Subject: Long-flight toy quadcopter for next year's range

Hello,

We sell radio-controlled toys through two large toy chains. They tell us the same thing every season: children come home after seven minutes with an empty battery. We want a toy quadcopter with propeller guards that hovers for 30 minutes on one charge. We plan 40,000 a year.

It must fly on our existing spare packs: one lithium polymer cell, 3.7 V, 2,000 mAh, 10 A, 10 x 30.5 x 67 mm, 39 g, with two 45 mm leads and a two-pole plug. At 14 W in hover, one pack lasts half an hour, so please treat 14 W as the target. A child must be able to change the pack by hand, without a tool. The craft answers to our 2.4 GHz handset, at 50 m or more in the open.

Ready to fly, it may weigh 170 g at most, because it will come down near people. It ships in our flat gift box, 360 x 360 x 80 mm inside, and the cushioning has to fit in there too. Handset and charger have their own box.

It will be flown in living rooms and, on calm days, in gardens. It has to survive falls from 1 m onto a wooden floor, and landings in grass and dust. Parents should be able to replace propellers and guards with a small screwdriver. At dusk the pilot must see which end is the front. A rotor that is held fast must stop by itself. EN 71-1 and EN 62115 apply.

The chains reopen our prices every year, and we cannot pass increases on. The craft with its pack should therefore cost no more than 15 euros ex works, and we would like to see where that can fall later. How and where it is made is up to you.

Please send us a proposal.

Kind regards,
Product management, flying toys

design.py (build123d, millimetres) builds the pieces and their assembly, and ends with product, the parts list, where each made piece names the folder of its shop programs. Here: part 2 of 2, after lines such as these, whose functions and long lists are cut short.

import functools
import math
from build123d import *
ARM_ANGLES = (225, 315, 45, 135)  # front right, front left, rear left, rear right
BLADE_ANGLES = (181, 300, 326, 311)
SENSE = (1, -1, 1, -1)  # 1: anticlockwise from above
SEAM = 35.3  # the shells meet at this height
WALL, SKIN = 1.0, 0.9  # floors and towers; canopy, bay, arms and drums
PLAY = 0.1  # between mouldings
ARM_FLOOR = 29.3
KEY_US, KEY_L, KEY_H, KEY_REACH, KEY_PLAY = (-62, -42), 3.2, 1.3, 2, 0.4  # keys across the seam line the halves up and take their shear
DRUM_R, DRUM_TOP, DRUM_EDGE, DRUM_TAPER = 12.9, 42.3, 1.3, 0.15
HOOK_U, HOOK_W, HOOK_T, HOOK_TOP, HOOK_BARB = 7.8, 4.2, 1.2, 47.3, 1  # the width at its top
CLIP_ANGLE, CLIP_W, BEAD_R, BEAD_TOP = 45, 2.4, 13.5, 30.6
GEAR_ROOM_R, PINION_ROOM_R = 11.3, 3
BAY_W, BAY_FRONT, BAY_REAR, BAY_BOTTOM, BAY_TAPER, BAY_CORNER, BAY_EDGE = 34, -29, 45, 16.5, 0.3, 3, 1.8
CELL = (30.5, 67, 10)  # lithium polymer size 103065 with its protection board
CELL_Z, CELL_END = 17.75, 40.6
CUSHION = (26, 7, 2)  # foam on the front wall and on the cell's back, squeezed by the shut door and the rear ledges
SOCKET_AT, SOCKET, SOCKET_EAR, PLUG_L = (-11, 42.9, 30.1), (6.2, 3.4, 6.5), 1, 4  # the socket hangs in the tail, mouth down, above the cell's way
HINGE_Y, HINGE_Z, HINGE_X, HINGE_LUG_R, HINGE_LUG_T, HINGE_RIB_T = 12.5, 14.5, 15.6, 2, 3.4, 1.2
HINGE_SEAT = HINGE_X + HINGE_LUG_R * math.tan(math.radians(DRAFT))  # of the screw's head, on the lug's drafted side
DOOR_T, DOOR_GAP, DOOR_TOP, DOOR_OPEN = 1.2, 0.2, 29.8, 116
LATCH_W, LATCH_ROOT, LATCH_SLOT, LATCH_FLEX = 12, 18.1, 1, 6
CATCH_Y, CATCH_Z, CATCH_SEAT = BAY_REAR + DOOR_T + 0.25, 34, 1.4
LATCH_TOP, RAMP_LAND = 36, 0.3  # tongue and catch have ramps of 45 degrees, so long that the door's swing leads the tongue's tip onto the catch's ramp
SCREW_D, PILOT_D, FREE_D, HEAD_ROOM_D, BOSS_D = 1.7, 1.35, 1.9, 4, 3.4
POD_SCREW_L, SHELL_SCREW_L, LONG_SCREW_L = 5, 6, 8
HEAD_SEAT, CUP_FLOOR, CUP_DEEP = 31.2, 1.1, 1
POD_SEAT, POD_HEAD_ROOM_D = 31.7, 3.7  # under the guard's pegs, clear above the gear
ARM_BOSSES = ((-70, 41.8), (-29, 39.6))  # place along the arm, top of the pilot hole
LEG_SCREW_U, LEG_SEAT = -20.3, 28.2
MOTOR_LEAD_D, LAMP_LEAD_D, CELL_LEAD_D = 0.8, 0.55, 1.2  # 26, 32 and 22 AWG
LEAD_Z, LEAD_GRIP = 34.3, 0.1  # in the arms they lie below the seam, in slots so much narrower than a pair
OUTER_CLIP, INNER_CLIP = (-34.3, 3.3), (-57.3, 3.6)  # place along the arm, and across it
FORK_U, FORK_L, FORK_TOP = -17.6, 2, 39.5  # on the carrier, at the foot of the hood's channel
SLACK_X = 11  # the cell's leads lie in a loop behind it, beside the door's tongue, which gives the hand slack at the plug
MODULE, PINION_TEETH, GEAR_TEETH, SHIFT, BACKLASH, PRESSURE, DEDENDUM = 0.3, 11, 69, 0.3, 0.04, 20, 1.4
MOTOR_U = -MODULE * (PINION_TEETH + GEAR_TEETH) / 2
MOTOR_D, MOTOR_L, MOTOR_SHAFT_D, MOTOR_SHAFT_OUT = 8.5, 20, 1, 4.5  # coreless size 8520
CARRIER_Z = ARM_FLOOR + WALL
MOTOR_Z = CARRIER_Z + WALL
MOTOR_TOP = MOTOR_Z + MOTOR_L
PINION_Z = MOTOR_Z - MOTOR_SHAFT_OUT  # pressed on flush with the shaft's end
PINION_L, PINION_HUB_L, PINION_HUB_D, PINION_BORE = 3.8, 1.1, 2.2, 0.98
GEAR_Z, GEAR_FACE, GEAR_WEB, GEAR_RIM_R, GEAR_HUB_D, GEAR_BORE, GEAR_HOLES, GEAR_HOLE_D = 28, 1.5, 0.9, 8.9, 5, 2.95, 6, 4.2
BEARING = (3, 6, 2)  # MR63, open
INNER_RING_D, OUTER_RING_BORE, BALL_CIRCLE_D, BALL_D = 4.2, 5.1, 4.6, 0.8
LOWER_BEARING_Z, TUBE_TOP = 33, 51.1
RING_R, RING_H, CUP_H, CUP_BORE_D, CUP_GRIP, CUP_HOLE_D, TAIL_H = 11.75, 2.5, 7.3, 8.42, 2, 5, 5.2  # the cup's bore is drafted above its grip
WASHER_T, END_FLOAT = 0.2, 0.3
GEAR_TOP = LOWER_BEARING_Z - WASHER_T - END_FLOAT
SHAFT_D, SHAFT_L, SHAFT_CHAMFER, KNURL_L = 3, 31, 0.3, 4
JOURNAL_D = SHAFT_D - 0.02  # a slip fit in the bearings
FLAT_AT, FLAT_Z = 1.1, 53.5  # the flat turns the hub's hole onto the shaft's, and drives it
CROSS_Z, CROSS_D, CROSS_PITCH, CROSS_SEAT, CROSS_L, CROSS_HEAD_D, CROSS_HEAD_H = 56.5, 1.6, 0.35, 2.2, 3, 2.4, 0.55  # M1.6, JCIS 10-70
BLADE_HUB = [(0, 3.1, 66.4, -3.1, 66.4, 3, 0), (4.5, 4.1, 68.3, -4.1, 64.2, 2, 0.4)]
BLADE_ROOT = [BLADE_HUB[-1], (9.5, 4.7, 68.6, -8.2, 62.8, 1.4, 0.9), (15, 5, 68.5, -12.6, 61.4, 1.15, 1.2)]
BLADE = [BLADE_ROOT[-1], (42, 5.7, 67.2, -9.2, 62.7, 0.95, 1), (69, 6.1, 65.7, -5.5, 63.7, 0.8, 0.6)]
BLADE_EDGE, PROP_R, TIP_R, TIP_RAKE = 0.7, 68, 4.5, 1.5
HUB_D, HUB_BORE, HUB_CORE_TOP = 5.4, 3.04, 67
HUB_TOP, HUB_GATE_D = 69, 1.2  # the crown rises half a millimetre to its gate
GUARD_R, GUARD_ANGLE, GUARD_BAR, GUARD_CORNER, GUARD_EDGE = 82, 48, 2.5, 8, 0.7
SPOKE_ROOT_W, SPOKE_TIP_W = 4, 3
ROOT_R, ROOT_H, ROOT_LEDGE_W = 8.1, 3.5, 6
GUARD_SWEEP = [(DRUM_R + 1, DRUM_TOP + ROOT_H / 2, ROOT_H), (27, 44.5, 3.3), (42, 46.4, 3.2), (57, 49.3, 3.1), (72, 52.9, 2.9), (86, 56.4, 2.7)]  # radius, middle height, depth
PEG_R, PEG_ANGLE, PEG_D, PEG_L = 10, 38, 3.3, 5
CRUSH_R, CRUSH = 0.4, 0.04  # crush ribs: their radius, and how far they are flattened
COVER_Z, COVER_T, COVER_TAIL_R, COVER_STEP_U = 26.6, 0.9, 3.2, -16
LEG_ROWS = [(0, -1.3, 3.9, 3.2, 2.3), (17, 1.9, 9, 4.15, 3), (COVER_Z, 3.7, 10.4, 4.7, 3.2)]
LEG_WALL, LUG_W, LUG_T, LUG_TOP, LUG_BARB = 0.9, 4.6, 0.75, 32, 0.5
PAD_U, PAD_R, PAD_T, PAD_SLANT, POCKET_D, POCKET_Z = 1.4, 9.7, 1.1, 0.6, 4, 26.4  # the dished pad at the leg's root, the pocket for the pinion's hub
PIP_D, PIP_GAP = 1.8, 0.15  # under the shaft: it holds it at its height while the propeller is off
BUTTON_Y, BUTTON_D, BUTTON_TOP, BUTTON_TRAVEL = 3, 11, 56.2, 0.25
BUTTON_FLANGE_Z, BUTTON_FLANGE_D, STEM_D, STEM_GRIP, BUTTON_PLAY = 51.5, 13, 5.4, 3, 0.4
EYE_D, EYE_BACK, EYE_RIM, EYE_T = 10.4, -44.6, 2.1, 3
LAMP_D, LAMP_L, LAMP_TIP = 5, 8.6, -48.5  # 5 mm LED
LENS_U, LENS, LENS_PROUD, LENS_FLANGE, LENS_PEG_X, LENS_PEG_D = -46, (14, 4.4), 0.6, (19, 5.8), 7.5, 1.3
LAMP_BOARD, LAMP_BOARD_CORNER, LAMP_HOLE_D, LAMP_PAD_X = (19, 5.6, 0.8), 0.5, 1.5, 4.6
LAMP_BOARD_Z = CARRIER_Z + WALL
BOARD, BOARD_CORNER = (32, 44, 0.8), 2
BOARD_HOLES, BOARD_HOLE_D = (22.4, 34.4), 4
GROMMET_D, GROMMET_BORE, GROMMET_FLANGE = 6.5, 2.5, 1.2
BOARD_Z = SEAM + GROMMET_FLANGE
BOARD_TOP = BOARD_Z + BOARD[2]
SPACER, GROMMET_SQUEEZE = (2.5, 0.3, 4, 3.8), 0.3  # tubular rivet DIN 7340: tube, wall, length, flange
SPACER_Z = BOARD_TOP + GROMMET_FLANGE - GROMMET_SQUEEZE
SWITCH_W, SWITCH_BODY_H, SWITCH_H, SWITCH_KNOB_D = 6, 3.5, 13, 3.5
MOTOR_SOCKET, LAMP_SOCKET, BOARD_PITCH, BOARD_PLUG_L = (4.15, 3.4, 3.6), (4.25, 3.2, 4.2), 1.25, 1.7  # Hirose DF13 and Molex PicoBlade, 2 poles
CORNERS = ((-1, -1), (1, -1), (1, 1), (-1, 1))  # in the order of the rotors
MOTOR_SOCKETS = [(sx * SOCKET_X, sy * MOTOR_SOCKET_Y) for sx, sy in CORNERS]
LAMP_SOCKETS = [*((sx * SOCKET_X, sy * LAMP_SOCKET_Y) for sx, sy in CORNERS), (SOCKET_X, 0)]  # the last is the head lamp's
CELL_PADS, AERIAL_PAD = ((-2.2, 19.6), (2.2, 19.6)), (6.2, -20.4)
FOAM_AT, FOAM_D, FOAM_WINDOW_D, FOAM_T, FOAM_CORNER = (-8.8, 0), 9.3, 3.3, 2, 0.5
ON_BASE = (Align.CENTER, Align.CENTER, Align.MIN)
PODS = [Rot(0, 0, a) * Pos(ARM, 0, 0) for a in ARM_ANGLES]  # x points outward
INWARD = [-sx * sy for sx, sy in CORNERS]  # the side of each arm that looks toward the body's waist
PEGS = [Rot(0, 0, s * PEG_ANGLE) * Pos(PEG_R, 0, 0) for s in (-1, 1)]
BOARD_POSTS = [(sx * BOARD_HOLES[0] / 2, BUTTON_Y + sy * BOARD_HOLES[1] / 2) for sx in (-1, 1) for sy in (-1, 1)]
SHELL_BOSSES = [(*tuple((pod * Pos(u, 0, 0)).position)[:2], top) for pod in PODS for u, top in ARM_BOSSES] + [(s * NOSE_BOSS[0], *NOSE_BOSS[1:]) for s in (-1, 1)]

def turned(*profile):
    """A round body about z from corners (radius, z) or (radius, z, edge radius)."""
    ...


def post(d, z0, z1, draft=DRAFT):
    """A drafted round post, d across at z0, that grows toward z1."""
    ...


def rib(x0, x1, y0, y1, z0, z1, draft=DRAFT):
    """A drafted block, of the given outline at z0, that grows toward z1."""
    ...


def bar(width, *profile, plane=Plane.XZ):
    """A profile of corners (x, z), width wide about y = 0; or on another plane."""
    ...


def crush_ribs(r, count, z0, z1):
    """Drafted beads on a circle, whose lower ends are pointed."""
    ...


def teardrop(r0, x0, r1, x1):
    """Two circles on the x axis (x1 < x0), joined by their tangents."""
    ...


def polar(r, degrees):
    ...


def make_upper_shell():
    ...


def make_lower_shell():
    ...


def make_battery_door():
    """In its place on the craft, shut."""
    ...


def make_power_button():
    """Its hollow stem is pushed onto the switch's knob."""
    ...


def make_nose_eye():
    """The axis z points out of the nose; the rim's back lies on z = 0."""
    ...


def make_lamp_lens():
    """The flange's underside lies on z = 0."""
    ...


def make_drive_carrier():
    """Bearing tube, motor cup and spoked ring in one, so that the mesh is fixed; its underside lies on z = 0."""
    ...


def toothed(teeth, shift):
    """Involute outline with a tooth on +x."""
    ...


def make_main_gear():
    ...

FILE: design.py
def make_pinion():
    with BuildPart() as pinion:
        with BuildSketch(Plane.XY.offset(PINION_HUB_L)):
            add(toothed(PINION_TEETH, SHIFT))
        extrude(amount=PINION_L - PINION_HUB_L)
        add(post(PINION_HUB_D, 0, PINION_HUB_L))
        add(turned((0, 0), (PINION_BORE / 2, 0), (PINION_BORE / 2, PINION_L - 0.15), (PINION_BORE / 2 + 0.15, PINION_L), (0, PINION_L)), mode=Mode.SUBTRACT)
    return pinion.part


def make_rotor_shaft():
    # The journal is ground to h6, and slips through both bearings; the cross hole is tapped M1.6. The knurl for the gear, KNURL_L long, is drawn plain
    with BuildPart() as shaft:
        Cylinder(SHAFT_D / 2, KNURL_L, align=ON_BASE)
        Cylinder(JOURNAL_D / 2, SHAFT_L, align=ON_BASE)
        chamfer(shaft.faces().filter_by(Axis.Z).sort_by(Axis.Z)[::2].edges(), SHAFT_CHAMFER)
        with Locations((0, -FLAT_AT, FLAT_Z - GEAR_Z)):
            Box(SHAFT_D, SHAFT_D, SHAFT_L, align=(Align.CENTER, Align.MAX, Align.MIN), mode=Mode.SUBTRACT)
        with Locations((0, 0, CROSS_Z - GEAR_Z)):
            Cylinder(CROSS_D / 2, 2 * SHAFT_D, rotation=(90, 0, 0), mode=Mode.SUBTRACT)
    return shaft.part


def blade_rows():
    """The five stretches of a propeller, from tip to tip."""
    other = lambda rows: [(-r[0], -r[3], r[4], -r[1], r[2], *r[5:]) for r in reversed(rows)]
    return [other(BLADE), other(BLADE_ROOT), other(BLADE_HUB[1:]) + BLADE_HUB, BLADE_ROOT, BLADE]


def camber_line(row, side):
    """Three points of a section's back (1), face (-1) or middle (0)."""
    _, y0, z0, y1, z1, thick, camber = row
    return [(y0, z0 + side * BLADE_EDGE / 2), ((y0 + y1) / 2, (z0 + z1) / 2 + camber + side * thick / 2), (y1, z1 + side * BLADE_EDGE / 2)]


def blade_stretch(rows):
    with BuildPart() as blade:
        for row in rows:
            back, face = camber_line(row, 1), camber_line(row, -1)
            with BuildSketch(Plane.YZ.offset(row[0])):
                with BuildLine():
                    for a, b, c in (back, face):
                        Bezier(a, (b[0], 2 * b[1] - (a[1] + c[1]) / 2), c)
                    Line(back[0], face[0])
                    Line(back[2], face[2])
                make_face()
        loft()
    return blade.part


@functools.cache
def propeller_body():
    """Blades and hub of the anticlockwise propeller, at their height over the floor."""
    hub_r, y_lead, y_trail = HUB_D / 2, BLADE[-1][1], BLADE[-1][3]
    with BuildPart() as propeller:
        add([blade_stretch(rows) for rows in blade_rows()])
        with BuildSketch():  # raked tips with a round leading corner
            with BuildLine():
                Polyline((PROP_R - TIP_R - 3, y_lead + 0.3), (PROP_R - TIP_R - 3, y_lead + 3), (PROP_R + 3, y_lead + 3), (PROP_R + 3, y_trail - 2), (PROP_R - TIP_RAKE, y_trail - 2), (PROP_R, y_lead - TIP_R - 1))
                Bezier((PROP_R, y_lead - TIP_R - 1), (PROP_R, y_lead - 0.5), (PROP_R - TIP_R - 3, y_lead + 0.3))
            tip = make_face()
            add(tip, rotation=180)
        extrude(amount=2 * HUB_TOP, mode=Mode.SUBTRACT)
        add(turned((0, TUBE_TOP), (INNER_RING_D / 2, TUBE_TOP), (hub_r - 0.12, TUBE_TOP + 0.6), (hub_r + 0.05, HUB_CORE_TOP + 0.5, 1.5), (HUB_GATE_D / 2 + 0.1, HUB_TOP), (0, HUB_TOP)))
    return propeller.part


def hub_bore():
    """With a flat for the shaft's, and a shoulder for its end."""
    shaft_top, r, flat = GEAR_Z + SHAFT_L, HUB_BORE / 2, FLAT_AT + (HUB_BORE - SHAFT_D) / 2
    with BuildPart() as bore:
        add(turned((0, TUBE_TOP), (r + 0.15, TUBE_TOP), (r, TUBE_TOP + 0.3), (r, shaft_top), (flat - 0.02, shaft_top), (flat - 0.1, HUB_CORE_TOP), (0, HUB_CORE_TOP)))
        add(bar(HUB_BORE, (-r, FLAT_Z + 0.2), (-flat, FLAT_Z + 0.9), (-flat, shaft_top), (-r, shaft_top), plane=Plane.YZ), mode=Mode.SUBTRACT)
    return bore.part


def cross_hole(reach=HUB_D):
    with BuildPart() as hole:
        with Locations(Plane.XZ.location * Pos(0, CROSS_Z)):
            add(turned((0, 0), (CROSS_D / 2 + PLAY, 0), (CROSS_D / 2 + PLAY, CROSS_SEAT), (CROSS_HEAD_D / 2 + 0.1, CROSS_SEAT), (CROSS_HEAD_D / 2 + 0.1, reach), (0, reach)))
    return hole.part


@functools.cache
def make_propeller_a():
    """Turns anticlockwise."""
    with BuildPart() as propeller:
        add(propeller_body())
        add([hub_bore(), cross_hole()], mode=Mode.SUBTRACT)
    return propeller.part


def make_propeller_b():
    """Turns clockwise."""
    with BuildPart() as propeller:
        add(make_propeller_a())
        mirror(about=Plane.XZ, mode=Mode.REPLACE)
    return propeller.part


def guard_band(low, high):
    """The round sheet in which a guard lies, from low to high in halves of its depth."""
    rows = [(0, *GUARD_SWEEP[0][1:]), *GUARD_SWEEP]
    under, over = ([(r, z + k * depth / 2) for r, z, depth in rows] for k in (low, high))
    with BuildPart() as band:
        with BuildSketch(Plane.XZ):
            with BuildLine():
                for line in (under, over):
                    Line(*line[:2])
                    Spline(*line[1:], tangents=[(1, 0), (1, 0.2)])
                Line(under[0], over[0])
                Line(under[-1], over[-1])
            make_face()
        revolve(axis=Axis.Z)
    return band.part


def guard_sector(side, r0, r1, corner):
    """The plan out to the spokes' outer (1) or inner (-1) faces, between two radii."""
    near, far = (GUARD_ANGLE + side * math.degrees(math.asin(w / 2 / r)) for w, r in ((SPOKE_ROOT_W, r0), (SPOKE_TIP_W, r1)))
    with BuildSketch() as plan:
        with BuildLine():
            ThreePointArc(polar(r0, -near), (r0, 0), polar(r0, near))
            ThreePointArc(polar(r1, -far), (r1, 0), polar(r1, far))
            for s in (-1, 1):
                Line(polar(r0, s * near), polar(r1, s * far))
        make_face()
        fillet(plan.vertices().group_by(Axis.X)[-1], corner)
        fillet(plan.vertices().filter_by(lambda v: abs(math.hypot(v.X, v.Y) - r0) < 0.01), 1)
    return plan.sketch


def make_guard():
    """About the rotor's axis, at its height over the floor."""
    with BuildPart() as guard:
        with BuildSketch():
            add(guard_sector(1, ROOT_R, GUARD_R, GUARD_CORNER))
            add(guard_sector(-1, DRUM_R, GUARD_R - GUARD_BAR, GUARD_CORNER - GUARD_BAR), mode=Mode.SUBTRACT)
        extrude(amount=HUB_TOP)
        add(guard_band(-1, 1), mode=Mode.INTERSECT)
        fillet(guard.edges().filter_by(lambda e: e.bounding_box().size.Z < e.length - 0.01 and (e.geom_type != GeomType.CIRCLE or abs(e.radius - GUARD_SWEEP[0][0]) > 0.01)), GUARD_EDGE)
        face, top, tip = HOOK_U + PLAY, DRUM_TOP + ROOT_H, DRUM_TOP - PEG_L
        add(bar(ROOT_LEDGE_W, (face + 0.8, DRUM_TOP), (PEG_R, DRUM_TOP), (PEG_R, top), (face, top), (face, DRUM_TOP + 1.2)))  # a square ledge for the hook, with a lead-in below
        with Locations(*PEGS):  # pegs
            add(turned((0, DRUM_TOP + 1), (PEG_D / 2, DRUM_TOP + 1), (PEG_D / 2, DRUM_TOP), (PEG_D / 2 - 0.06, tip + 0.4), (PEG_D / 2 - 0.35, tip), (0, tip)))
            add(crush_ribs((PEG_D + PLAY) / 2 - 0.033 - CRUSH_R + CRUSH, 4, tip + 0.4, DRUM_TOP + 1))
    return guard.part


def leg_body(wall):
    """The leg's channel, drawn on past its open side."""
    rows = [(wall, *LEG_ROWS[0][1:]), LEG_ROWS[1], (COVER_Z + 0.5 + wall, *LEG_ROWS[2][1:])]
    with BuildPart() as leg:
        for z, edge, face, wide, narrow in rows:
            back = LEG_ROWS[0][1] - 0.05 - z / 40 - wall
            side = [(back, wide - 0.85 * wall), (face - 2 - 0.4 * wall, wide - wall), (face - wall, narrow - 0.5 - 0.4 * wall)]
            with BuildSketch(Plane.XY.offset(z)):
                with BuildLine():
                    Polyline(*side, *[(u, -v) for u, v in reversed(side)], close=True)
                make_face()
        loft(ruled=True)
    return leg.part


def pad_plane():
    """The pad's underside, which rises toward the body with the draft of the slide that forms the channel."""
    return Plane(Pos(PAD_U, 0, COVER_Z - PAD_T) * Rot(0, PAD_SLANT, 0))


@functools.cache
def leg_skin():
    inner = BEAD_R + PLAY
    with BuildPart() as leg:
        with BuildSketch(Plane.XY.offset(COVER_Z)) as plan:
            Circle(DRUM_R - DRUM_TAPER)
            add(teardrop(MOTOR_D / 2 + 2.6, MOTOR_U + 4, COVER_TAIL_R, LEG_SCREW_U))
            fillet(plan.vertices().filter_by_position(Axis.X, MOTOR_U, MOTOR_U + 3).sort_by(Axis.X)[-2:], 5)
        extrude(amount=ARM_FLOOR - COVER_Z)
        fillet(leg.edges().group_by(Axis.Z)[0], 1.5)
        with Locations((PAD_U, 0)):
            add(turned((0, COVER_Z - 2 * PAD_T), (PAD_R - 3.6, COVER_Z - 2 * PAD_T), (PAD_R, COVER_Z), (0, COVER_Z)))
        with Locations((MOTOR_U, 0)):
            add(post(POCKET_D + 1.2, POCKET_Z - 1, COVER_Z, 10))
        split(bisect_by=pad_plane())
        add(leg_body(0))
        with PolarLocations(0, 2, -CLIP_ANGLE, 4 * CLIP_ANGLE):  # the lugs, which slide over the drum's beads
            add(bar(LUG_W, (GEAR_ROOM_R, COVER_Z + 0.4), (inner + 0.2, COVER_Z + 1), (inner + LUG_T, COVER_Z + 1.8), (inner + LUG_T, ARM_FLOOR), (inner + LUG_T - 0.05, LUG_TOP), (inner, LUG_TOP), (inner, ARM_FLOOR), (GEAR_ROOM_R, ARM_FLOOR)))
            add(bar(CLIP_W - 0.2, (inner + 0.1, BEAD_TOP), (BEAD_R - LUG_BARB, BEAD_TOP), (BEAD_R - LUG_BARB, BEAD_TOP + 0.3), (inner + 0.1, LUG_TOP)))
            add(clip_window(), mode=Mode.SUBTRACT)
        tail = LEG_SCREW_U - COVER_TAIL_R - 1
        add(bar(2 * DRUM_R, (COVER_STEP_U + 1, COVER_Z - 0.5), (COVER_STEP_U - 1.5, LEG_SEAT), (tail, LEG_SEAT), (tail, COVER_Z - 0.5)), mode=Mode.SUBTRACT)  # seat of the screw
    return leg.part


def clip_window():
    """The opening under a lug's barb."""
    inner = BEAD_R + PLAY
    return bar(CLIP_W, (inner, COVER_Z - 1), (inner, BEAD_TOP), (inner - 0.9, BEAD_TOP), (inner - 1.1, COVER_Z - 1))


@functools.cache
def leg_room():
    floor = COVER_Z + COVER_T
    with BuildPart() as room:
        add(turned((0, floor), (GEAR_ROOM_R + 0.2, floor, 0.5), (GEAR_ROOM_R + 0.3, ARM_FLOOR + 1), (0, ARM_FLOOR + 1)))
        with BuildSketch(Plane.XY.offset(floor)):
            add(teardrop(4.2, MOTOR_U + 4, PINION_ROOM_R, MOTOR_U))
        extrude(amount=3)
        with Locations((MOTOR_U, 0)):
            add(post(POCKET_D, POCKET_Z, floor + 1))
        with Locations((LEG_SCREW_U, 0)):
            add(post(FREE_D, COVER_Z, ARM_FLOOR + 1))
        with Locations((PAD_U, 0)):
            add(turned((0, floor - PAD_T), (PAD_R - 2.1, floor - PAD_T), (PAD_R - 0.3, floor), (0, floor)))
        add(post(PIP_D, GEAR_Z - PIP_GAP, COVER_Z - 0.5, 8), mode=Mode.SUBTRACT)
        wide = LEG_ROWS[-1][3]
        add([rib(-GEAR_ROOM_R, GEAR_ROOM_R, s * wide, s * (wide - 0.7), floor - 0.1, COVER_Z - 0.5) for s in (-1, 1)], mode=Mode.SUBTRACT)  # the leg's sides run on as ribs across the dish
    return room.part


def leg_channel(reach):
    """Open toward the body, and drawn on that way; it ends under the pad, so that no dirt reaches the gear."""
    (_, foot, *_), (_, knee, _, wide, _) = LEG_ROWS[0], LEG_ROWS[-1]
    with BuildPart() as channel:
        add(leg_body(LEG_WALL))
        add(bar(2 * wide + 0.3, (-reach, -0.1), (foot, -0.1), (knee, COVER_Z), (-reach, COVER_Z)))
        split(bisect_by=pad_plane(), keep=Keep.BOTTOM)
    return channel.part


def make_leg():
    """About the rotor's axis, standing on z = 0."""
    with BuildPart() as leg:
        add(leg_skin())
        add([leg_room(), leg_channel(PAD_R / 2)], mode=Mode.SUBTRACT)
    return leg.part


def make_flight_board():
    with BuildPart() as board:
        with BuildSketch():
            RectangleRounded(*BOARD[:2], BOARD_CORNER)
            with GridLocations(*BOARD_HOLES, 2, 2):
                Circle(BOARD_HOLE_D / 2, mode=Mode.SUBTRACT)
        extrude(amount=BOARD[2])
    return board.part


def make_lamp_board():
    with BuildPart() as board:
        with BuildSketch():
            RectangleRounded(*LAMP_BOARD[:2], LAMP_BOARD_CORNER)
            with GridLocations(2 * LENS_PEG_X, 1, 2, 1):
                Circle(LAMP_HOLE_D / 2, mode=Mode.SUBTRACT)
        extrude(amount=LAMP_BOARD[2])
    return board.part

def make_sensor_foam():
    """A ring that is stuck round the barometer, not on it: air comes in through its open cells."""
    with BuildPart() as foam:
        Cylinder(FOAM_D / 2, FOAM_T, align=ON_BASE)
        Hole(FOAM_WINDOW_D / 2)
    return foam.part


def make_sensor_foam_lid():
    with BuildPart() as foam:
        Cylinder(FOAM_D / 2, FOAM_T, align=ON_BASE)
    return foam.part


def make_cell_cushion():
    with BuildPart() as foam:
        with BuildSketch():
            RectangleRounded(*CUSHION[:2], FOAM_CORNER)
        extrude(amount=CUSHION[2])
    return foam.part


# ---- Bought parts
def make_motor_can():
    """The front face lies on z = 0 and the shaft points to +z."""
    r = MOTOR_D / 2
    with BuildPart() as can:
        add(turned((MOTOR_SHAFT_D / 2 + 0.03, 0.5), (1.5, 0.5), (1.5, 0), (r, 0, 0.4), (r, -MOTOR_L), (r - 0.5, -MOTOR_L), (r - 0.5, 0.4 - MOTOR_L), (1.2, 0.4 - MOTOR_L), (1.1, -MOTOR_L), (0, -MOTOR_L), (0, 2 - MOTOR_L), (MOTOR_SHAFT_D / 2 + 0.03, 2 - MOTOR_L)))
    return can.part


def make_motor_shaft():  # the straight knurl under the pinion, 1.08 over its crests, is drawn plain
    with BuildPart() as shaft:
        with Locations((0, 0, 3 - MOTOR_L)):
            Cylinder(MOTOR_SHAFT_D / 2, MOTOR_L - 3 + MOTOR_SHAFT_OUT, align=ON_BASE)
        chamfer(shaft.edges().group_by(Axis.Z)[-1], 0.1)
    return shaft.part


def ring(bore, outside, high):
    with BuildPart() as part:
        Cylinder(outside / 2, high, align=ON_BASE)
        Hole(bore / 2)
    return part.part


def make_bearing_inner():
    with BuildPart() as inner:
        add(ring(BEARING[0], INNER_RING_D, BEARING[2]))
        with Locations((0, 0, BEARING[2] / 2)):  # the raceway, by which the balls hold the ring both ways
            Torus(BALL_CIRCLE_D / 2, BALL_D / 2 + 0.03, mode=Mode.SUBTRACT)
    return inner.part


def make_bearing_outer():  # balls and cage are drawn as one band
    with BuildPart() as outer:
        add(ring(OUTER_RING_BORE, *BEARING[1:]))
        with Locations((0, 0, BEARING[2] / 2)):
            Torus(BALL_CIRCLE_D / 2, BALL_D / 2)
    return outer.part


def make_thrust_washer():
    return ring(SHAFT_D + 0.05, INNER_RING_D, WASHER_T)


def make_tapping_screw(length):
    with BuildPart() as screw:
        add(turned((0, -length), (0.15, -length), (SCREW_D / 2, 1.36 - length), (SCREW_D / 2, 0), (1.6, 0), (1.6, 0.82), (1.1, 1.41), (0, 1.41)))
        with Locations((0, 0, 1.41)), PolarLocations(0, 2, 0, 180):
            Box(1.7, 0.4, 1.6, mode=Mode.SUBTRACT)
    return screw.part


def make_propeller_screw():
    with BuildPart() as screw:
        add(turned((0, -CROSS_L), (CROSS_D / 2 - 0.2, -CROSS_L), (CROSS_D / 2, 0.2 - CROSS_L), (CROSS_D / 2, 0), (CROSS_HEAD_D / 2, 0), (CROSS_HEAD_D / 2, CROSS_HEAD_H, 0.3), (0, CROSS_HEAD_H)))
        with Locations((0, 0, CROSS_HEAD_H)), PolarLocations(0, 2, 0, 180):
            Box(1.4, 0.35, 0.9, mode=Mode.SUBTRACT)
    return screw.part


def make_board_spacer():
    d, wall, length, flange = SPACER
    return turned((d / 2 - wall, -length), (d / 2, -length), (d / 2, 0), (flange / 2, 0), (flange / 2, wall), (d / 2 - wall, wall, wall))


def make_grommet():
    """The board's top lies on z = 0."""
    with BuildPart() as grommet:
        with Locations((0, 0, GROMMET_FLANGE / 2), (0, 0, -BOARD[2] - GROMMET_FLANGE / 2)):
            Cylinder(GROMMET_D / 2, GROMMET_FLANGE)
        fillet(grommet.edges(), 0.4 * GROMMET_FLANGE)
        with Locations((0, 0, -BOARD[2] / 2)):
            Cylinder(BOARD_HOLE_D / 2, BOARD[2])
        Hole(GROMMET_BORE / 2)
        fillet(grommet.edges().filter_by(GeomType.CIRCLE).filter_by(lambda e: abs(e.radius - GROMMET_BORE / 2) < 0.01), 0.2 * GROMMET_FLANGE)
    return grommet.part


def make_switch_body():
    side = SWITCH_W / 2
    with BuildPart() as body:
        Box(SWITCH_W, SWITCH_W, SWITCH_BODY_H, align=ON_BASE)
        with Locations((0, 0, SWITCH_BODY_H)):
            Hole(SWITCH_KNOB_D / 2 + 0.1, 0.8 + BUTTON_TRAVEL)
        with GridLocations(2 * side + 1.4, 4.5, 2, 2):
            Box(1.6, 0.7, 0.3, align=ON_BASE)
    return body.part


def make_switch_knob():
    with BuildPart() as knob:
        with Locations((0, 0, SWITCH_BODY_H - 0.8)):
            Cylinder(SWITCH_KNOB_D / 2, SWITCH_H - SWITCH_BODY_H + 0.8, align=ON_BASE)
        chamfer(knob.edges().group_by(Axis.Z)[-1], 0.15)
    return knob.part


def make_head_lamp():
    with BuildPart() as lamp:
        add(turned((0, 0), (2.9, 0), (2.9, 1), (LAMP_D / 2, 1), (LAMP_D / 2, LAMP_L, LAMP_D / 2 - 0.01), (0, LAMP_L)))
        with GridLocations(2.5, 1, 2, 1):
            Box(0.5, 0.5, 4, align=(Align.CENTER, Align.CENTER, Align.MAX))
    return lamp.part


def make_battery():
    with BuildPart() as cell:
        Box(*CELL, align=ON_BASE)
        fillet(cell.edges().filter_by(Axis.Y), 2.5)
        fillet(cell.faces().filter_by(Axis.Y).edges(), 0.8)
    return cell.part


def plug_nose(size, key, play):
    """Keyed by one cut corner, on the side that key names."""
    w, t = size[0] / 2 - 0.6 + play, size[1] / 2 - 0.5 + play
    with BuildPart() as nose:
        with BuildSketch():
            Polygon(*[(key * x, y) for x, y in ((-w, -t), (w, -t), (w, t - 0.8), (w - 0.8, t), (-w, t))[::key]], align=None)
        extrude(amount=0.6 * size[2])
    return nose.part


def socket(size, key):  # its pins are left off
    """The mouth lies on z = 0 and looks toward -z."""
    with BuildPart() as body:
        Box(*size, align=ON_BASE)
        add(plug_nose(size, key, 0), mode=Mode.SUBTRACT)
    return body.part


def plug(size, key, length):
    with BuildPart() as body:
        Box(*size[:2], length, align=(Align.CENTER, Align.CENTER, Align.MAX))
        add(plug_nose(size, key, 0.015))
    return body.part


def make_battery_socket():
    with BuildPart() as body:
        add(socket(SOCKET, 1))
        with Locations((0, 0, SEAM - SOCKET_AT[2])):
            Box(SOCKET[0] + 2 * SOCKET_EAR, SOCKET[1], SOCKET_EAR, align=ON_BASE)
    return body.part


def make_battery_plug():
    return plug(SOCKET, 1, PLUG_L)


def make_motor_socket():
    return socket(MOTOR_SOCKET, 1)


def make_motor_plug():
    return plug(MOTOR_SOCKET, 1, BOARD_PLUG_L)


def make_lamp_socket():
    return socket(LAMP_SOCKET, -1)


def make_lamp_plug():
    return plug(LAMP_SOCKET, -1, BOARD_PLUG_L)


if __name__ == "__main__":
    upper_shell, lower_shell, door, button, eye, lens = make_upper_shell(), make_lower_shell(), make_battery_door(), make_power_button(), make_nose_eye(), make_lamp_lens()
    carrier, gear, pinion, shaft, guard, leg = make_drive_carrier(), make_main_gear(), make_pinion(), make_rotor_shaft(), make_guard(), make_leg()
    propeller_a, propeller_b, flight_board, lamp_board = make_propeller_a(), make_propeller_b(), make_flight_board(), make_lamp_board()
    can, motor_shaft, inner, outer, washer, grommet = make_motor_can(), make_motor_shaft(), make_bearing_inner(), make_bearing_outer(), make_thrust_washer(), make_grommet()
    pod_screw, shell_screw, long_screw = make_tapping_screw(POD_SCREW_L), make_tapping_screw(SHELL_SCREW_L), make_tapping_screw(LONG_SCREW_L)
    propeller_screw, spacer, cushion = make_propeller_screw(), make_board_spacer(), make_cell_cushion()
    motor_socket, motor_plug, lamp_socket, lamp_plug = make_motor_socket(), make_motor_plug(), make_lamp_socket(), make_lamp_plug()

    DOWN, FORWARD = Rot(180, 0, 0), Rot(90, 0, 0)
    rotors = [Pos(pod.position) * Rot(0, 0, angle) for pod, angle in zip(PODS, BLADE_ANGLES)]
    motors = [pod * Pos(MOTOR_U, 0, MOTOR_Z) * DOWN for pod in PODS]
    bearings = [pod * Pos(0, 0, z) for pod in PODS for z in (LOWER_BEARING_Z, TUBE_TOP - BEARING[2])]
    lamp_boards = [pod * Pos(LENS_U, 0, LAMP_BOARD_Z + LAMP_BOARD[2]) * DOWN for pod in PODS]
    on_board = Pos(0, BUTTON_Y, BOARD_TOP)
    motor_mouths, lamp_mouths = ([on_board * Pos(x, y, size[2]) * Rot(0, 0, math.copysign(90, y)) * DOWN for x, y in places] for size, places in ((MOTOR_SOCKET, MOTOR_SOCKETS), (LAMP_SOCKET, LAMP_SOCKETS)))
    connector = Pos(*SOCKET_AT)
    cushion_z = CELL_Z + CELL[2] / 2
    front_wall = BAY_FRONT + SKIN + BAY_TAPER * (SEAM - 0.5 - cushion_z) / (SEAM - 0.5 - CELL_Z)

    assembly = Compound(children=[
        Pos() * lower_shell,  # Lower shell-1
        Pos() * upper_shell,  # Upper shell-1
        Pos() * door,  # Battery door-1
        Pos(0, BUTTON_Y, BUTTON_FLANGE_Z) * button,  # Power button-1
        Pos(0, EYE_BACK, SEAM) * FORWARD * eye,  # Nose eye-1
        Pos(0, LAMP_TIP + LAMP_L, SEAM) * FORWARD * make_head_lamp(),  # Head lamp-1
        *[pod * guard for pod in PODS],  # Guard
        *[pod * leg for pod in PODS],  # Leg
        *[pod * Pos(0, 0, CARRIER_Z) * carrier for pod in PODS],  # Drive carrier
        *[place * can for place in motors],  # Motor can
        *[place * motor_shaft for place in motors],  # Motor shaft
        *[pod * Pos(MOTOR_U, 0, PINION_Z) * pinion for pod in PODS],  # Pinion
        *[pod * Pos(0, 0, GEAR_Z) * gear for pod in PODS],  # Main gear
        *[place * Pos(0, 0, GEAR_Z) * Rot(0, 0, 90 - 90 * s) * shaft for place, s in zip(rotors, SENSE)],  # Rotor shaft
        *[place * inner for place in bearings],  # Bearing inner ring
        *[place * outer for place in bearings],  # Bearing outer ring
        *[pod * Pos(0, 0, GEAR_TOP) * washer for pod in PODS],  # Thrust washer
        rotors[0] * propeller_a,  # Red propeller A-1
        rotors[1] * propeller_b,  # Red propeller B-1
        rotors[2] * propeller_a,  # Black propeller A-1
        rotors[3] * propeller_b,  # Black propeller B-1
        *[place * Pos(0, -s * CROSS_SEAT, CROSS_Z) * Rot(s * 90, 0, 0) * propeller_screw for place, s in zip(rotors, SENSE)],  # Propeller screw
        *[pod * Pos(LENS_U, 0, CARRIER_Z) * lens for pod in PODS],  # Lamp lens
        *[place * lamp_board for place in lamp_boards[:2]],  # Front lamp board
        *[place * lamp_board for place in lamp_boards[2:]],  # Rear lamp board
        Pos(0, BUTTON_Y, BOARD_Z) * flight_board,  # Flight board-1
        *[Pos(x, y, BOARD_TOP) * grommet for x, y in BOARD_POSTS],  # Board grommet
        on_board * Pos(*FOAM_AT) * make_sensor_foam(),  # Sensor foam-1
        on_board * Pos(*FOAM_AT, FOAM_T) * make_sensor_foam_lid(),  # Sensor foam lid-1
        on_board * make_switch_body(),  # Power switch-1
        on_board * make_switch_knob(),  # Power switch knob-1
        *[place * motor_socket for place in motor_mouths],  # Motor socket
        *[place * motor_plug for place in motor_mouths],  # Motor plug
        *[place * lamp_socket for place in lamp_mouths],  # Lamp socket
        *[place * lamp_plug for place in lamp_mouths],  # Lamp plug
        Pos(0, CELL_END - CELL[1] / 2, CELL_Z) * make_battery(),  # Battery-1
        Pos(0, front_wall, cushion_z) * Rot(-90, 0, 0) * cushion,  # Cell cushion-1
        Pos(0, BOARD_POSTS[-1][1], CELL_Z + CELL[2]) * cushion,  # Cell cushion-2
        connector * make_battery_socket(),  # Battery socket-1
        connector * make_battery_plug(),  # Battery plug-1
        *[Pos(x, y, SPACER_Z) * spacer for x, y in BOARD_POSTS],  # Board spacer
        *[Pos(x, y, SPACER_Z + SPACER[1]) * long_screw for x, y in BOARD_POSTS],  # Board screw
        *[Pos(x, y, HEAD_SEAT) * DOWN * shell_screw for x, y, _ in SHELL_BOSSES],  # Shell screw
        *[pod * peg * Pos(0, 0, POD_SEAT) * DOWN * pod_screw for pod in PODS for peg in PEGS],  # Pod screw
        *[pod * Pos(LEG_SCREW_U, 0, LEG_SEAT) * DOWN * shell_screw for pod in PODS],  # Leg screw
        *[Pos(s * HINGE_SEAT, HINGE_Y, HINGE_Z) * Rot(0, s * 90, 0) * long_screw for s in (-1, 1)],  # Hinge screw
    ])

    NAMES = ("front right", "front left", "rear left", "rear right")
    PROPELLERS = ("Red propeller A-1", "Red propeller B-1", "Black propeller A-1", "Black propeller B-1")
    LAMP_BOARDS = ("Front lamp board-1", "Front lamp board-2", "Rear lamp board-1", "Rear lamp board-2")
    UP, BELOW, AFT = [0, 0, 1], [0, 0, -1], [0, 1, 0]
    FOUR = (1, 2, 3, 4)
    RATIO = GEAR_TEETH / PINION_TEETH
    MOTOR = "coreless motor 8.5 x 20, shaft 1, 3.7 V, 58000 rpm, 2.5 A, ordered with knurled shaft and 130 mm leads"
    BALL_BEARING = "open ball bearing MR63 3 x 6 x 2"
    SWITCH = "tactile switch 6 x 6 x 13, surface mount, 3.5 N"
    CONNECTOR = "battery connector, 2 poles, 2.0 pitch, keyed, 9 A, 15 A in bursts"
    WHITE, RED, BLACK = "#f1f1ef plastic", "#e2291a plastic", "#26262a plastic"

    def copies(name, count):
        return [f"{name}-{n}" for n in range(1, count + 1)]

    def spot(place, x=0, y=0, z=0):
        return [round(v, 3) for v in (place * Pos(x, y, z)).position]

    def wire(d, colour, points, start, end):
        """A lead through points, which leaves along start and arrives along end."""
        points = [Vector(*p) for p in points]
        chords = [q - p for p, q in zip(points, points[1:])]
        ways = [Vector(*start), *(a / a.length**2 + b / b.length**2 for a, b in zip(chords, chords[1:])), Vector(*end)]
        return {"d": d, "finish": f"{colour} plastic", "through": [["frame", [round(v, 3) for v in p], [round(v, 3) for v in w.normalized()]] for p, w in zip(points, ways)]}

    def onto(pole, heading, r, up=1):
        """A quarter circle that comes from the side at heading degrees and drops into a pole, or rises into it."""
        return [[pole[0] + polar(r - back, heading)[0], pole[1] + polar(r - back, heading)[1], pole[2] + up * rise] for back, rise in (polar(r, angle) for angle in (90, 60, 30, 0))]

    def pole(mouth, toward_tail):
        x, y, z = spot(mouth, z=-BOARD_PLUG_L)
        return x, y + toward_tail * BOARD_PITCH / 2, z

    def arm_wires(n):
        """The motor's pair leaves the end cap and goes down the hood's channel through the carrier's fork. Both pairs lie in the clips of the lower shell, on either side of the bosses."""
        pod, inward, angle, (_, sy), leads = PODS[n], INWARD[n], ARM_ANGLES[n], CORNERS[n], []
        (inner_boss, _), (outer_boss, _), d, r = *ARM_BOSSES, MOTOR_LEAD_D, 3 * MOTOR_LEAD_D + 0.05
        down_u, rim_z, low_z = FORK_U - 0.2, MOTOR_TOP - 1.8, CARRIER_Z + TAIL_H + d + 0.1
        for s, colour in zip((1, -1), ("white", "black") if SENSE[n] > 0 else ("red", "blue")):
            way = [*((down_u + r + du, 0, rim_z + dz) for du, dz in (polar(r, a) for a in range(35, 181, 29))), (down_u, 0, DRUM_TOP), *((down_u - 3 + du, 0, low_z + 3 - dz) for du, dz in (polar(3, a) for a in (0, 28, 56, 80))),
                   (outer_boss + 4.5, 1.5, LEAD_Z + 1.3), (outer_boss, OUTER_CLIP[1] - 0.1, LEAD_Z + 0.1), (*OUTER_CLIP, LEAD_Z), (KEY_US[1], 2.8, LEAD_Z), (LENS_U - 4, 3.1, LEAD_Z), (*INNER_CLIP, LEAD_Z),
                   (KEY_US[0], INNER_CLIP[1], LEAD_Z + 0.4), (inner_boss, 3.4, 37.6), (inner_boss - 9, 1.7, 41.6), (inner_boss - 16, 0.3, 43.6)]
            points = [spot(pod, u, -inward * (v + s * d / 2), z) for u, v, z in way]
            leads.append(wire(d, colour, [*points, *onto(pole(motor_mouths[n], s * sy), angle + inward * 8 * sy, r + 0.45 - 0.25 * s)], [*polar(-0.57, angle), 0.82], BELOW))
        d, r = LAMP_LEAD_D, LEAD_Z - LAMP_BOARD_Z - LAMP_BOARD[2]
        for s, colour in ((-1, "red"), (1, "black")):
            pad = spot(pod, LENS_U + s * LAMP_PAD_X, 0, LAMP_BOARD_Z + LAMP_BOARD[2])
            way = [*([(LENS_U - 3, 3.2, LEAD_Z)] if s > 0 else []), (INNER_CLIP[0] + 1.5, INNER_CLIP[1] - 0.1, LEAD_Z), (*INNER_CLIP, LEAD_Z), (KEY_US[0], INNER_CLIP[1], LEAD_Z + 0.4), (inner_boss, 3.6, 37.4), (inner_boss - 10, 3.8, 39.4), (inner_boss - 19, 4.2, 41.4)]
            points = [*reversed(onto(pad, angle + 180 - inward * 40, r)), *(spot(pod, u, inward * (v + s * d / 2), z) for u, v, z in way)]
            leads.append(wire(d, colour, [*points, *onto(pole(lamp_mouths[n], -s * sy), angle + inward * (8 + 10 * sy), 1.9)], UP, BELOW))
        return leads

    def body_wires():
        """The socket's leads stay above the cell's way; the cell's own lie behind it, over the door's sill."""
        on = lambda pad: (pad[0], BUTTON_Y + pad[1], BOARD_TOP)
        d, r, leads = CELL_LEAD_D, 3 * CELL_LEAD_D + 0.2, []
        for pad, s, colour in zip(CELL_PADS, (-1, 1), ("red", "black")):
            loop = onto(spot(connector, s, 0, -PLUG_L), -14 * s, r, -1)
            y, z = SOCKET_AT[1] - 0.3 - 0.7 * s, SOCKET_AT[2] - PLUG_L
            slack = [(SLACK_X + dx, y, z + dz) for dx, dz in (polar(r, angle) for angle in range(120, -91, -30))]
            leads.append(wire(d, colour, [(SLACK_X - r - 1 + s, CELL_END, z - 0.5), *slack, (SLACK_X - r / 2, y, z - r), (0, y, z - r), *loop], [0.2 - 0.2 * s, 0.8 - 0.2 * s, 1], UP))
            leads.append(wire(d, colour, [*reversed(onto(spot(connector, s, 0, SOCKET[2]), -66, r + 0.5)), *onto(on(pad), 112, r + 0.5)], UP, BELOW))
            way = [(s * 1.25, LAMP_TIP + LAMP_L + 4, SEAM), (s * 0.8, -29, 37.2), (0.5 + s * 0.3, -19, 41.5), (4 + s * 0.3, -8, 44.6), (8 + s * 0.3, -0.4 - s * 0.4, 45.1)]
            leads.append(wire(LAMP_LEAD_D, colour, [*way, *onto(pole(lamp_mouths[-1], -s), 205, 1.9)], AFT, BELOW))
        aerial = [*reversed(onto(on(AERIAL_PAD), -100, 5)), (4.2, -29, 44), (0, -35.5, 44.2), (-2.5, -41, 42.6)]  # a quarter wave with a free end
        return [*leads, wire(0.6, "grey", aerial, UP, [-0.3, -1, -0.4])]

    def drive_steps(n):
        pair = lambda k: [f"Bearing inner ring-{k}", f"Bearing outer ring-{k}"]
        return [{"group": f"motor {n}", "steps": [{"put": [f"Motor can-{n}", f"Motor shaft-{n}"]}, {"put": [f"Pinion-{n}"], "from": BELOW, "travel": 6}]},
                {"group": f"drive {n}", "steps": [{"put": [f"Drive carrier-{n}"]}, {"put": pair(2 * n - 1), "from": BELOW, "travel": 8}, {"put": pair(2 * n), "from": UP, "travel": 5},
                                                  {"put": [f"@motor {n}"], "from": UP, "travel": 28}]},
                {"put": [f"@drive {n}"], "from": UP, "travel": 15}]

    def shaft_steps(n):
        return [{"group": f"shaft {n}", "steps": [{"put": [f"Rotor shaft-{n}"]}, {"put": [f"Main gear-{n}"], "from": BELOW, "travel": 8}, {"put": [f"Thrust washer-{n}"], "from": UP, "travel": 32}]},
                {"put": [f"@shaft {n}"], "from": BELOW, "travel": 35}]

    DOOR_HINGE = {"at": [0, HINGE_Y, HINGE_Z], "axis": [-1, 0, 0]}
    product = {
        "name": "Long-flight toy quadcopter, 320 mm",
        "yearly": 40000,
        "pieces": {
            "Upper shell": {"folder": "upper_shell", "material": "ABS", "finish": WHITE},
            "Lower shell": {"folder": "lower_shell", "material": "ABS", "finish": WHITE},
            "Battery door": {"folder": "battery_door", "material": "ABS", "finish": WHITE},
            "Power button": {"folder": "power_button", "material": "ABS", "finish": "#d4141c plastic"},
            "Nose eye": {"folder": "nose_eye", "material": "PC", "finish": "#c4c0c4 plastic"},
            "Lamp lens": {"folder": "lamp_lens", "material": "PC", "finish": "clear"},
            "Guard": {"folder": "guard", "material": "PP", "finish": "#ececf0 plastic"},
            "Leg": {"folder": "leg", "material": "PA6", "finish": "#dfe1e4 plastic"},
            "Red propeller A": {"folder": "propeller_a", "material": "PP", "finish": RED},
            "Red propeller B": {"folder": "propeller_b", "material": "PP", "finish": RED},
            "Black propeller A": {"folder": "propeller_a", "material": "PP", "finish": BLACK},
            "Black propeller B": {"folder": "propeller_b", "material": "PP", "finish": BLACK},
            "Drive carrier": {"folder": "drive_carrier", "material": "ABS", "finish": "black plastic"},
            "Main gear": {"folder": "main_gear", "material": "acetal (POM)", "finish": "white plastic"},
            "Pinion": {"folder": "pinion", "material": "PA6", "finish": "#e8e0c8 plastic"},
            "Rotor shaft": {"folder": "rotor_shaft", "material": "stainless steel 304", "finish": "stainless steel",
                            "threads": [{"male": False, "d": CROSS_D, "pitch": CROSS_PITCH, "from": [0, -FLAT_AT, CROSS_Z - GEAR_Z], "to": [0, SHAFT_D / 2, CROSS_Z - GEAR_Z]}]},
            "Flight board": {"folder": "flight_board", "material": "FR4", "finish": "green"},
            "Front lamp board": {"folder": "front_lamp_board", "material": "FR4", "finish": "green"},
            "Rear lamp board": {"folder": "rear_lamp_board", "material": "FR4", "finish": "green"},
            "Sensor foam": {"folder": "sensor_foam", "material": "foam", "finish": "dark grey foam"},
            "Sensor foam lid": {"folder": "sensor_foam_lid", "material": "foam", "finish": "dark grey foam"},
            "Cell cushion": {"folder": "cell_cushion", "material": "foam", "finish": "dark grey foam"},
            "Motor can": {"bought": MOTOR, "material": "steel, nickel plated", "finish": "nickel", "grams": 5.47},
            "Motor shaft": {"bought": MOTOR, "material": "stainless steel", "finish": "steel", "grams": 0.18},
            "Bearing inner ring": {"bought": BALL_BEARING, "material": "bearing steel 100Cr6", "finish": "steel", "grams": 0.07},
            "Bearing outer ring": {"bought": BALL_BEARING, "material": "bearing steel 100Cr6", "finish": "steel", "grams": 0.14},
            "Thrust washer": {"bought": "inner-race shim for miniature bearings 3 x 4.2 x 0.2, stainless", "material": "stainless steel 304", "finish": "stainless steel", "grams": 0.01},
            "Propeller screw": {"bought": "miniature pan screw JCIS 10-70 M1.6 x 3, head 2.4, with locking patch, stainless", "material": "stainless steel 304", "finish": "stainless steel", "grams": 0.06,
                                "threads": [{"male": True, "d": CROSS_D, "pitch": CROSS_PITCH, "from": [0, 0, 0], "to": [0, 0, -CROSS_L]}]},
            "Shell screw": {"bought": f"TAPPING {SCREW_D}x{SHELL_SCREW_L}"},
            "Leg screw": {"bought": f"TAPPING {SCREW_D}x{SHELL_SCREW_L}"},
            "Pod screw": {"bought": f"TAPPING {SCREW_D}x{POD_SCREW_L}"},
            "Board screw": {"bought": f"TAPPING {SCREW_D}x{LONG_SCREW_L}"},
            "Hinge screw": {"bought": f"TAPPING {SCREW_D}x{LONG_SCREW_L}"},
            "Board grommet": {"bought": "rubber grommet for a 4 mm hole, 4 x 2.5, 0.8 mm panel", "material": "rubber", "finish": "black rubber", "grams": 0.1},
            "Board spacer": {"bought": "tubular rivet 2.5 x 0.3 x 4, DIN 7340, steel, grips 2.5", "material": "zinc steel", "finish": "zinc steel", "grams": 0.085},  # not set: the screw clamps through it
            "Power switch": {"bought": SWITCH, "material": "pa6", "finish": "black plastic", "grams": 0.25},
            "Power switch knob": {"bought": SWITCH, "material": "pom", "finish": "grey plastic", "grams": 0.14},
            "Motor socket": {"bought": "upright header Hirose DF13-2P-1.25DSA, 2 poles, keyed, 2.5 A", "material": "pa6", "finish": "#e8e0c8 plastic", "grams": 0.05},
            "Motor plug": {"bought": "crimp plug Hirose DF13-2S-1.25C, 2 poles, keyed, 2.5 A", "material": "pa6", "finish": "#e8e0c8 plastic", "grams": 0.04},
            "Lamp socket": {"bought": "upright header Molex PicoBlade 53047-0210, 2 poles, keyed, 1 A", "material": "pa6", "finish": "white plastic", "grams": 0.06},
            "Lamp plug": {"bought": "crimp plug Molex PicoBlade 51021-0200, 2 poles, keyed, 1 A", "material": "pa6", "finish": "white plastic", "grams": 0.04},
            "Head lamp": {"bought": "LED 5", "finish": "#3c343c plastic"},
            "Battery": {"bought": "lithium polymer pouch cell 103065, 3.7 V, 2000 mAh, 10 A, with protection board and thermistor, 45 mm leads", "material": "foil pouch, lithium polymer", "finish": "silver foil", "grams": 39},
            "Battery socket": {"bought": f"socket of a {CONNECTOR}", "material": "pa6", "finish": "red plastic", "grams": 0.3},
            "Battery plug": {"bought": f"plug of a {CONNECTOR}", "material": "pa6", "finish": "red plastic", "grams": 0.3},
        },
        "bodies": {
            "frame": ["Lower shell-1", "Upper shell-1"],
            **{f"{name} rotor": [PROPELLERS[n - 1], f"Rotor shaft-{n}", f"Main gear-{n}", f"Thrust washer-{n}", f"Propeller screw-{n}", f"Bearing inner ring-{2 * n - 1}", f"Bearing inner ring-{2 * n}"] for n, name in zip(FOUR, NAMES)},
            **{f"{name} motor": [f"Motor shaft-{n}", f"Pinion-{n}"] for n, name in zip(FOUR, NAMES)},
            "door": ["Battery door-1"],
            "button": ["Power button-1", "Power switch knob-1"],
        },
        "joins": [
            # Both gears sit on knurls. Can and outer rings are 1 % tight, and are also shut in: the can by the hood, the rings by the rotor's hubs.
            # The shafts only slip through the inner rings, which the mesh's side load and the lift carry round with them; with its propeller and leg off, a shaft drops out.
            *[[f"{a}-{n}", f"{b}-{n}", how] for n in FOUR for a, b, how in (("Pinion", "Motor shaft", "press"), ("Main gear", "Rotor shaft", "press"), ("Motor can", "Drive carrier", "press"))],
            *[[f"Bearing outer ring-{k}", f"Drive carrier-{(k + 1) // 2}", "press"] for k in range(1, 9)],
            *[[f"Guard-{n}", "Upper shell-1", "snap"] for n in FOUR],
            *[[part, "Flight board-1", "solder"] for part in ("Power switch-1", *copies("Motor socket", 4), *copies("Lamp socket", 5))],
            *[[f"{kind} plug-{k}", f"{kind} socket-{k}", "press"] for kind, count in (("Motor", 4), ("Lamp", 5), ("Battery", 1)) for k in range(1, count + 1)],  # held by their sprung contacts, and parted by hand
            ["Sensor foam-1", "Flight board-1", "glue"],  # the foams are self-adhesive
            ["Sensor foam lid-1", "Sensor foam-1", "glue"],
            ["Cell cushion-1", "Lower shell-1", "glue"],
            ["Cell cushion-2", "Battery-1", "glue"],
            ["Power button-1", "Power switch knob-1", "press"],
        ],
        "joints": [
            *[{"name": f"{name} rotor", "type": "hinge", "on": "frame", "moves": f"{name} rotor", "at": spot(pod, z=SEAM), "axis": [0, 0, s]} for name, pod, s in zip(NAMES, PODS, SENSE)],
            *[{"name": f"{name} motor", "type": "hinge", "on": "frame", "moves": f"{name} motor", "at": spot(pod, MOTOR_U, z=MOTOR_Z), "axis": [0, 0, s]} for name, pod, s in zip(NAMES, PODS, SENSE)],
            {"name": "door", "type": "hinge", "on": "frame", "moves": "door", **DOOR_HINGE, "range": [0, DOOR_OPEN], "after": {"latch": LATCH_FLEX}, "holds_by": ["Battery door-1", "Lower shell-1"], "lifted": True},
            {"name": "button", "type": "slide", "on": "frame", "moves": "button", "at": [0, BUTTON_Y, BUTTON_TOP], "axis": BELOW, "range": [0, BUTTON_TRAVEL], "holds_by": ["Power switch knob-1", "Power switch-1"]},
        ],
        "limbs": [{"name": "latch", "of": "Battery door-1", "box": [[-(LATCH_W + LATCH_SLOT) / 2, BAY_REAR - 0.5, LATCH_ROOT], [(LATCH_W + LATCH_SLOT) / 2, CATCH_Y + 2, LATCH_TOP + 1]],
                   "at": [0, BAY_REAR + DOOR_T / 2, LATCH_ROOT], "axis": [1, 0, 0], "range": [0, LATCH_FLEX]}],
        # The button's travel ends at the top inside the switch; its flange stays BUTTON_PLAY under the collar.
        "stops": [{"joint": "door", "at": 0, "between": ["Battery door-1", "Lower shell-1"]}, {"joint": "door", "at": DOOR_OPEN, "between": ["Battery door-1", "Lower shell-1"]},
                  {"joint": "button", "at": BUTTON_TRAVEL, "between": ["Power switch knob-1", "Power switch-1"]}],
        "couples": [{"follows": f"{name} motor", "drive": f"{name} rotor", "ratio": -RATIO, "between": [f"Pinion-{n}", f"Main gear-{n}"]} for n, name in zip(FOUR, NAMES)],

        # Motor: 0.6 mN m an ampere and 0.33 ohm, through 69 : 11 at 90 %. Hover at 128 g: 4600 rpm at the rotor, 4 mN m, 1.4 A, 14 W in all; at the 146 g as built 4900 rpm, 1.55 A, 16.5 W.
        # Full throttle on a half-spent cell, 3.7 V, with 0.09 ohm in each motor's branch (leads 0.035, shunt 0.02, fuse 0.02, transistor and contacts 0.015) and 0.05 in the supply: 5950 rpm, 6.6 mN m, 2.2 A, 2.1 N of thrust. The peak is that of the 2.5 A limit.
        "drives": [{"joint": f"{name} rotor", "by": [f"Motor can-{n}", f"Motor shaft-{n}"], "rated": 0.0064, "peak": 0.0078, "speed": 35700, "brake": False} for n, name in zip(FOUR, NAMES)],
        "balances": True,
        # Rails: VBAT, 3.7 V from the cell through plug and socket, 4.5 A in the hover, 9 A at most (22 AWG); the cell's own board cuts a short circuit.
        #   VSW, 3.7 V, 0.15 A, from VBAT through Q5, which the button turns on and the controller holds; it feeds the lamps and U5.
        #   +3V0, 0.05 A, from U5, for controller U1, radio U2, inertial sensor U3, barometer U4 and current amplifiers U6 to U9, all on the flight board.
        # Motors: low-side MOSFETs Q1 to Q4 with flywheel diodes and fast 3 A fuses F1 to F4, by plugs J2 to J5 and a 26 AWG pair through each arm; white and black leads mark one sense, red and blue the other.
        #   U1 reads each motor's current at a 20 milliohm shunt through an amplifier of gain 50, holds it to 2.5 A and the pack's current, summed from currents and duties, to 9 A, and stops all four when one stays at that limit on a low duty: a blocked rotor.
        # Arm lamps and head lamp: Q7, by plugs J8 to J11 and J6 and 32 AWG pairs. With VSW off, or U1 reset by its watchdog, the gates are pulled down and the motors stand.
        "cables": [*(lead for n in range(4) for lead in arm_wires(n)), *body_wires()],
        "order": [  # motors, lamps and the cell come with their leads and plugs; the battery's socket and the aerial are soldered to the loose board
            {"put": ["Lower shell-1"]},
            {"put": ["Cell cushion-1"], "from": AFT, "travel": 80},
            {"put": copies("Lamp lens", 4), "from": UP, "travel": 10},
            {"put": list(LAMP_BOARDS), "from": UP, "travel": 10},
            *[step for n in FOUR for step in drive_steps(n)],
            {"group": "board", "steps": [{"put": ["Flight board-1"]}, {"put": ["Power switch-1", "Power switch knob-1"], "from": UP, "travel": 5},
                                         *({"put": parts, "from": UP, "travel": 5} for parts in ([*copies("Motor socket", 4), *copies("Lamp socket", 5)], ["Sensor foam-1"], ["Sensor foam lid-1"], copies("Board grommet", 4)))]},
            {"put": ["@board"], "from": UP, "travel": 10},
            {"put": ["Battery socket-1"], "from": UP, "travel": 10},
            {"put": copies("Board spacer", 4), "from": UP, "travel": 8},
            {"put": copies("Board screw", 4), "from": UP, "travel": 12},
            {"group": "eye", "steps": [{"put": ["Nose eye-1"]}, {"put": ["Head lamp-1"], "from": AFT, "travel": 10}]},
            {"put": ["@eye"], "from": UP, "travel": 12},
            {"put": [*copies("Motor plug", 4), *copies("Lamp plug", 5)], "from": UP, "travel": 8},  # and each pair is pressed into its fork and clips
            {"put": ["Power button-1"], "from": UP, "travel": 8},
            {"put": ["Upper shell-1"], "from": UP, "travel": 30},
            {"put": [*copies("Shell screw", 10), *copies("Pod screw", 8)], "from": BELOW, "travel": 15},
            *[step for n in FOUR for step in shaft_steps(n)],
            *[{"put": [f"Leg-{n}"], "path": [[*polar(1.6 * LUG_BARB, angle), 0], [0, 0, -10]]} for n, angle in zip(FOUR, ARM_ANGLES)],
            {"put": copies("Leg screw", 4), "from": BELOW, "travel": 10},
            {"put": copies("Guard", 4), "from": UP, "travel": 25},
            {"put": list(PROPELLERS), "from": UP, "travel": 15},
            *[{"put": [f"Propeller screw-{n}"], "from": [*polar(1, angle - 90 * s), 0], "travel": 6} for n, angle, s in zip(FOUR, BLADE_ANGLES, SENSE)],
            {"group": "cell", "steps": [{"put": ["Battery-1"]}, {"put": ["Cell cushion-2"], "from": UP, "travel": 5}]},
            {"put": ["@cell"], "from": AFT, "travel": 85},
            {"put": ["Battery plug-1"], "from": BELOW, "travel": 15},
            {"put": ["Battery door-1"], "from": BELOW, "travel": 24},
            *[{"put": [f"Hinge screw-{k}"], "from": [s, 0, 0], "travel": 10} for k, s in ((1, -1), (2, 1))],
        ],
        "show": [
            {"move": {"button": BUTTON_TRAVEL}, "seconds": 0.4},
            {"move": {"button": 0}, "light": True, "seconds": 0.4},
            {"move": {f"{name} rotor": 360 for name in NAMES}, "seconds": 1.5},
            {"move": {f"{name} rotor": 2880 for name in NAMES}, "seconds": 4, "steady": True},
        ],
        "spec": {"size": [320, 320, 70], "grams": 146, "volts": 3.7, "watts": 16.5, "run_hours": 0.448},
    }
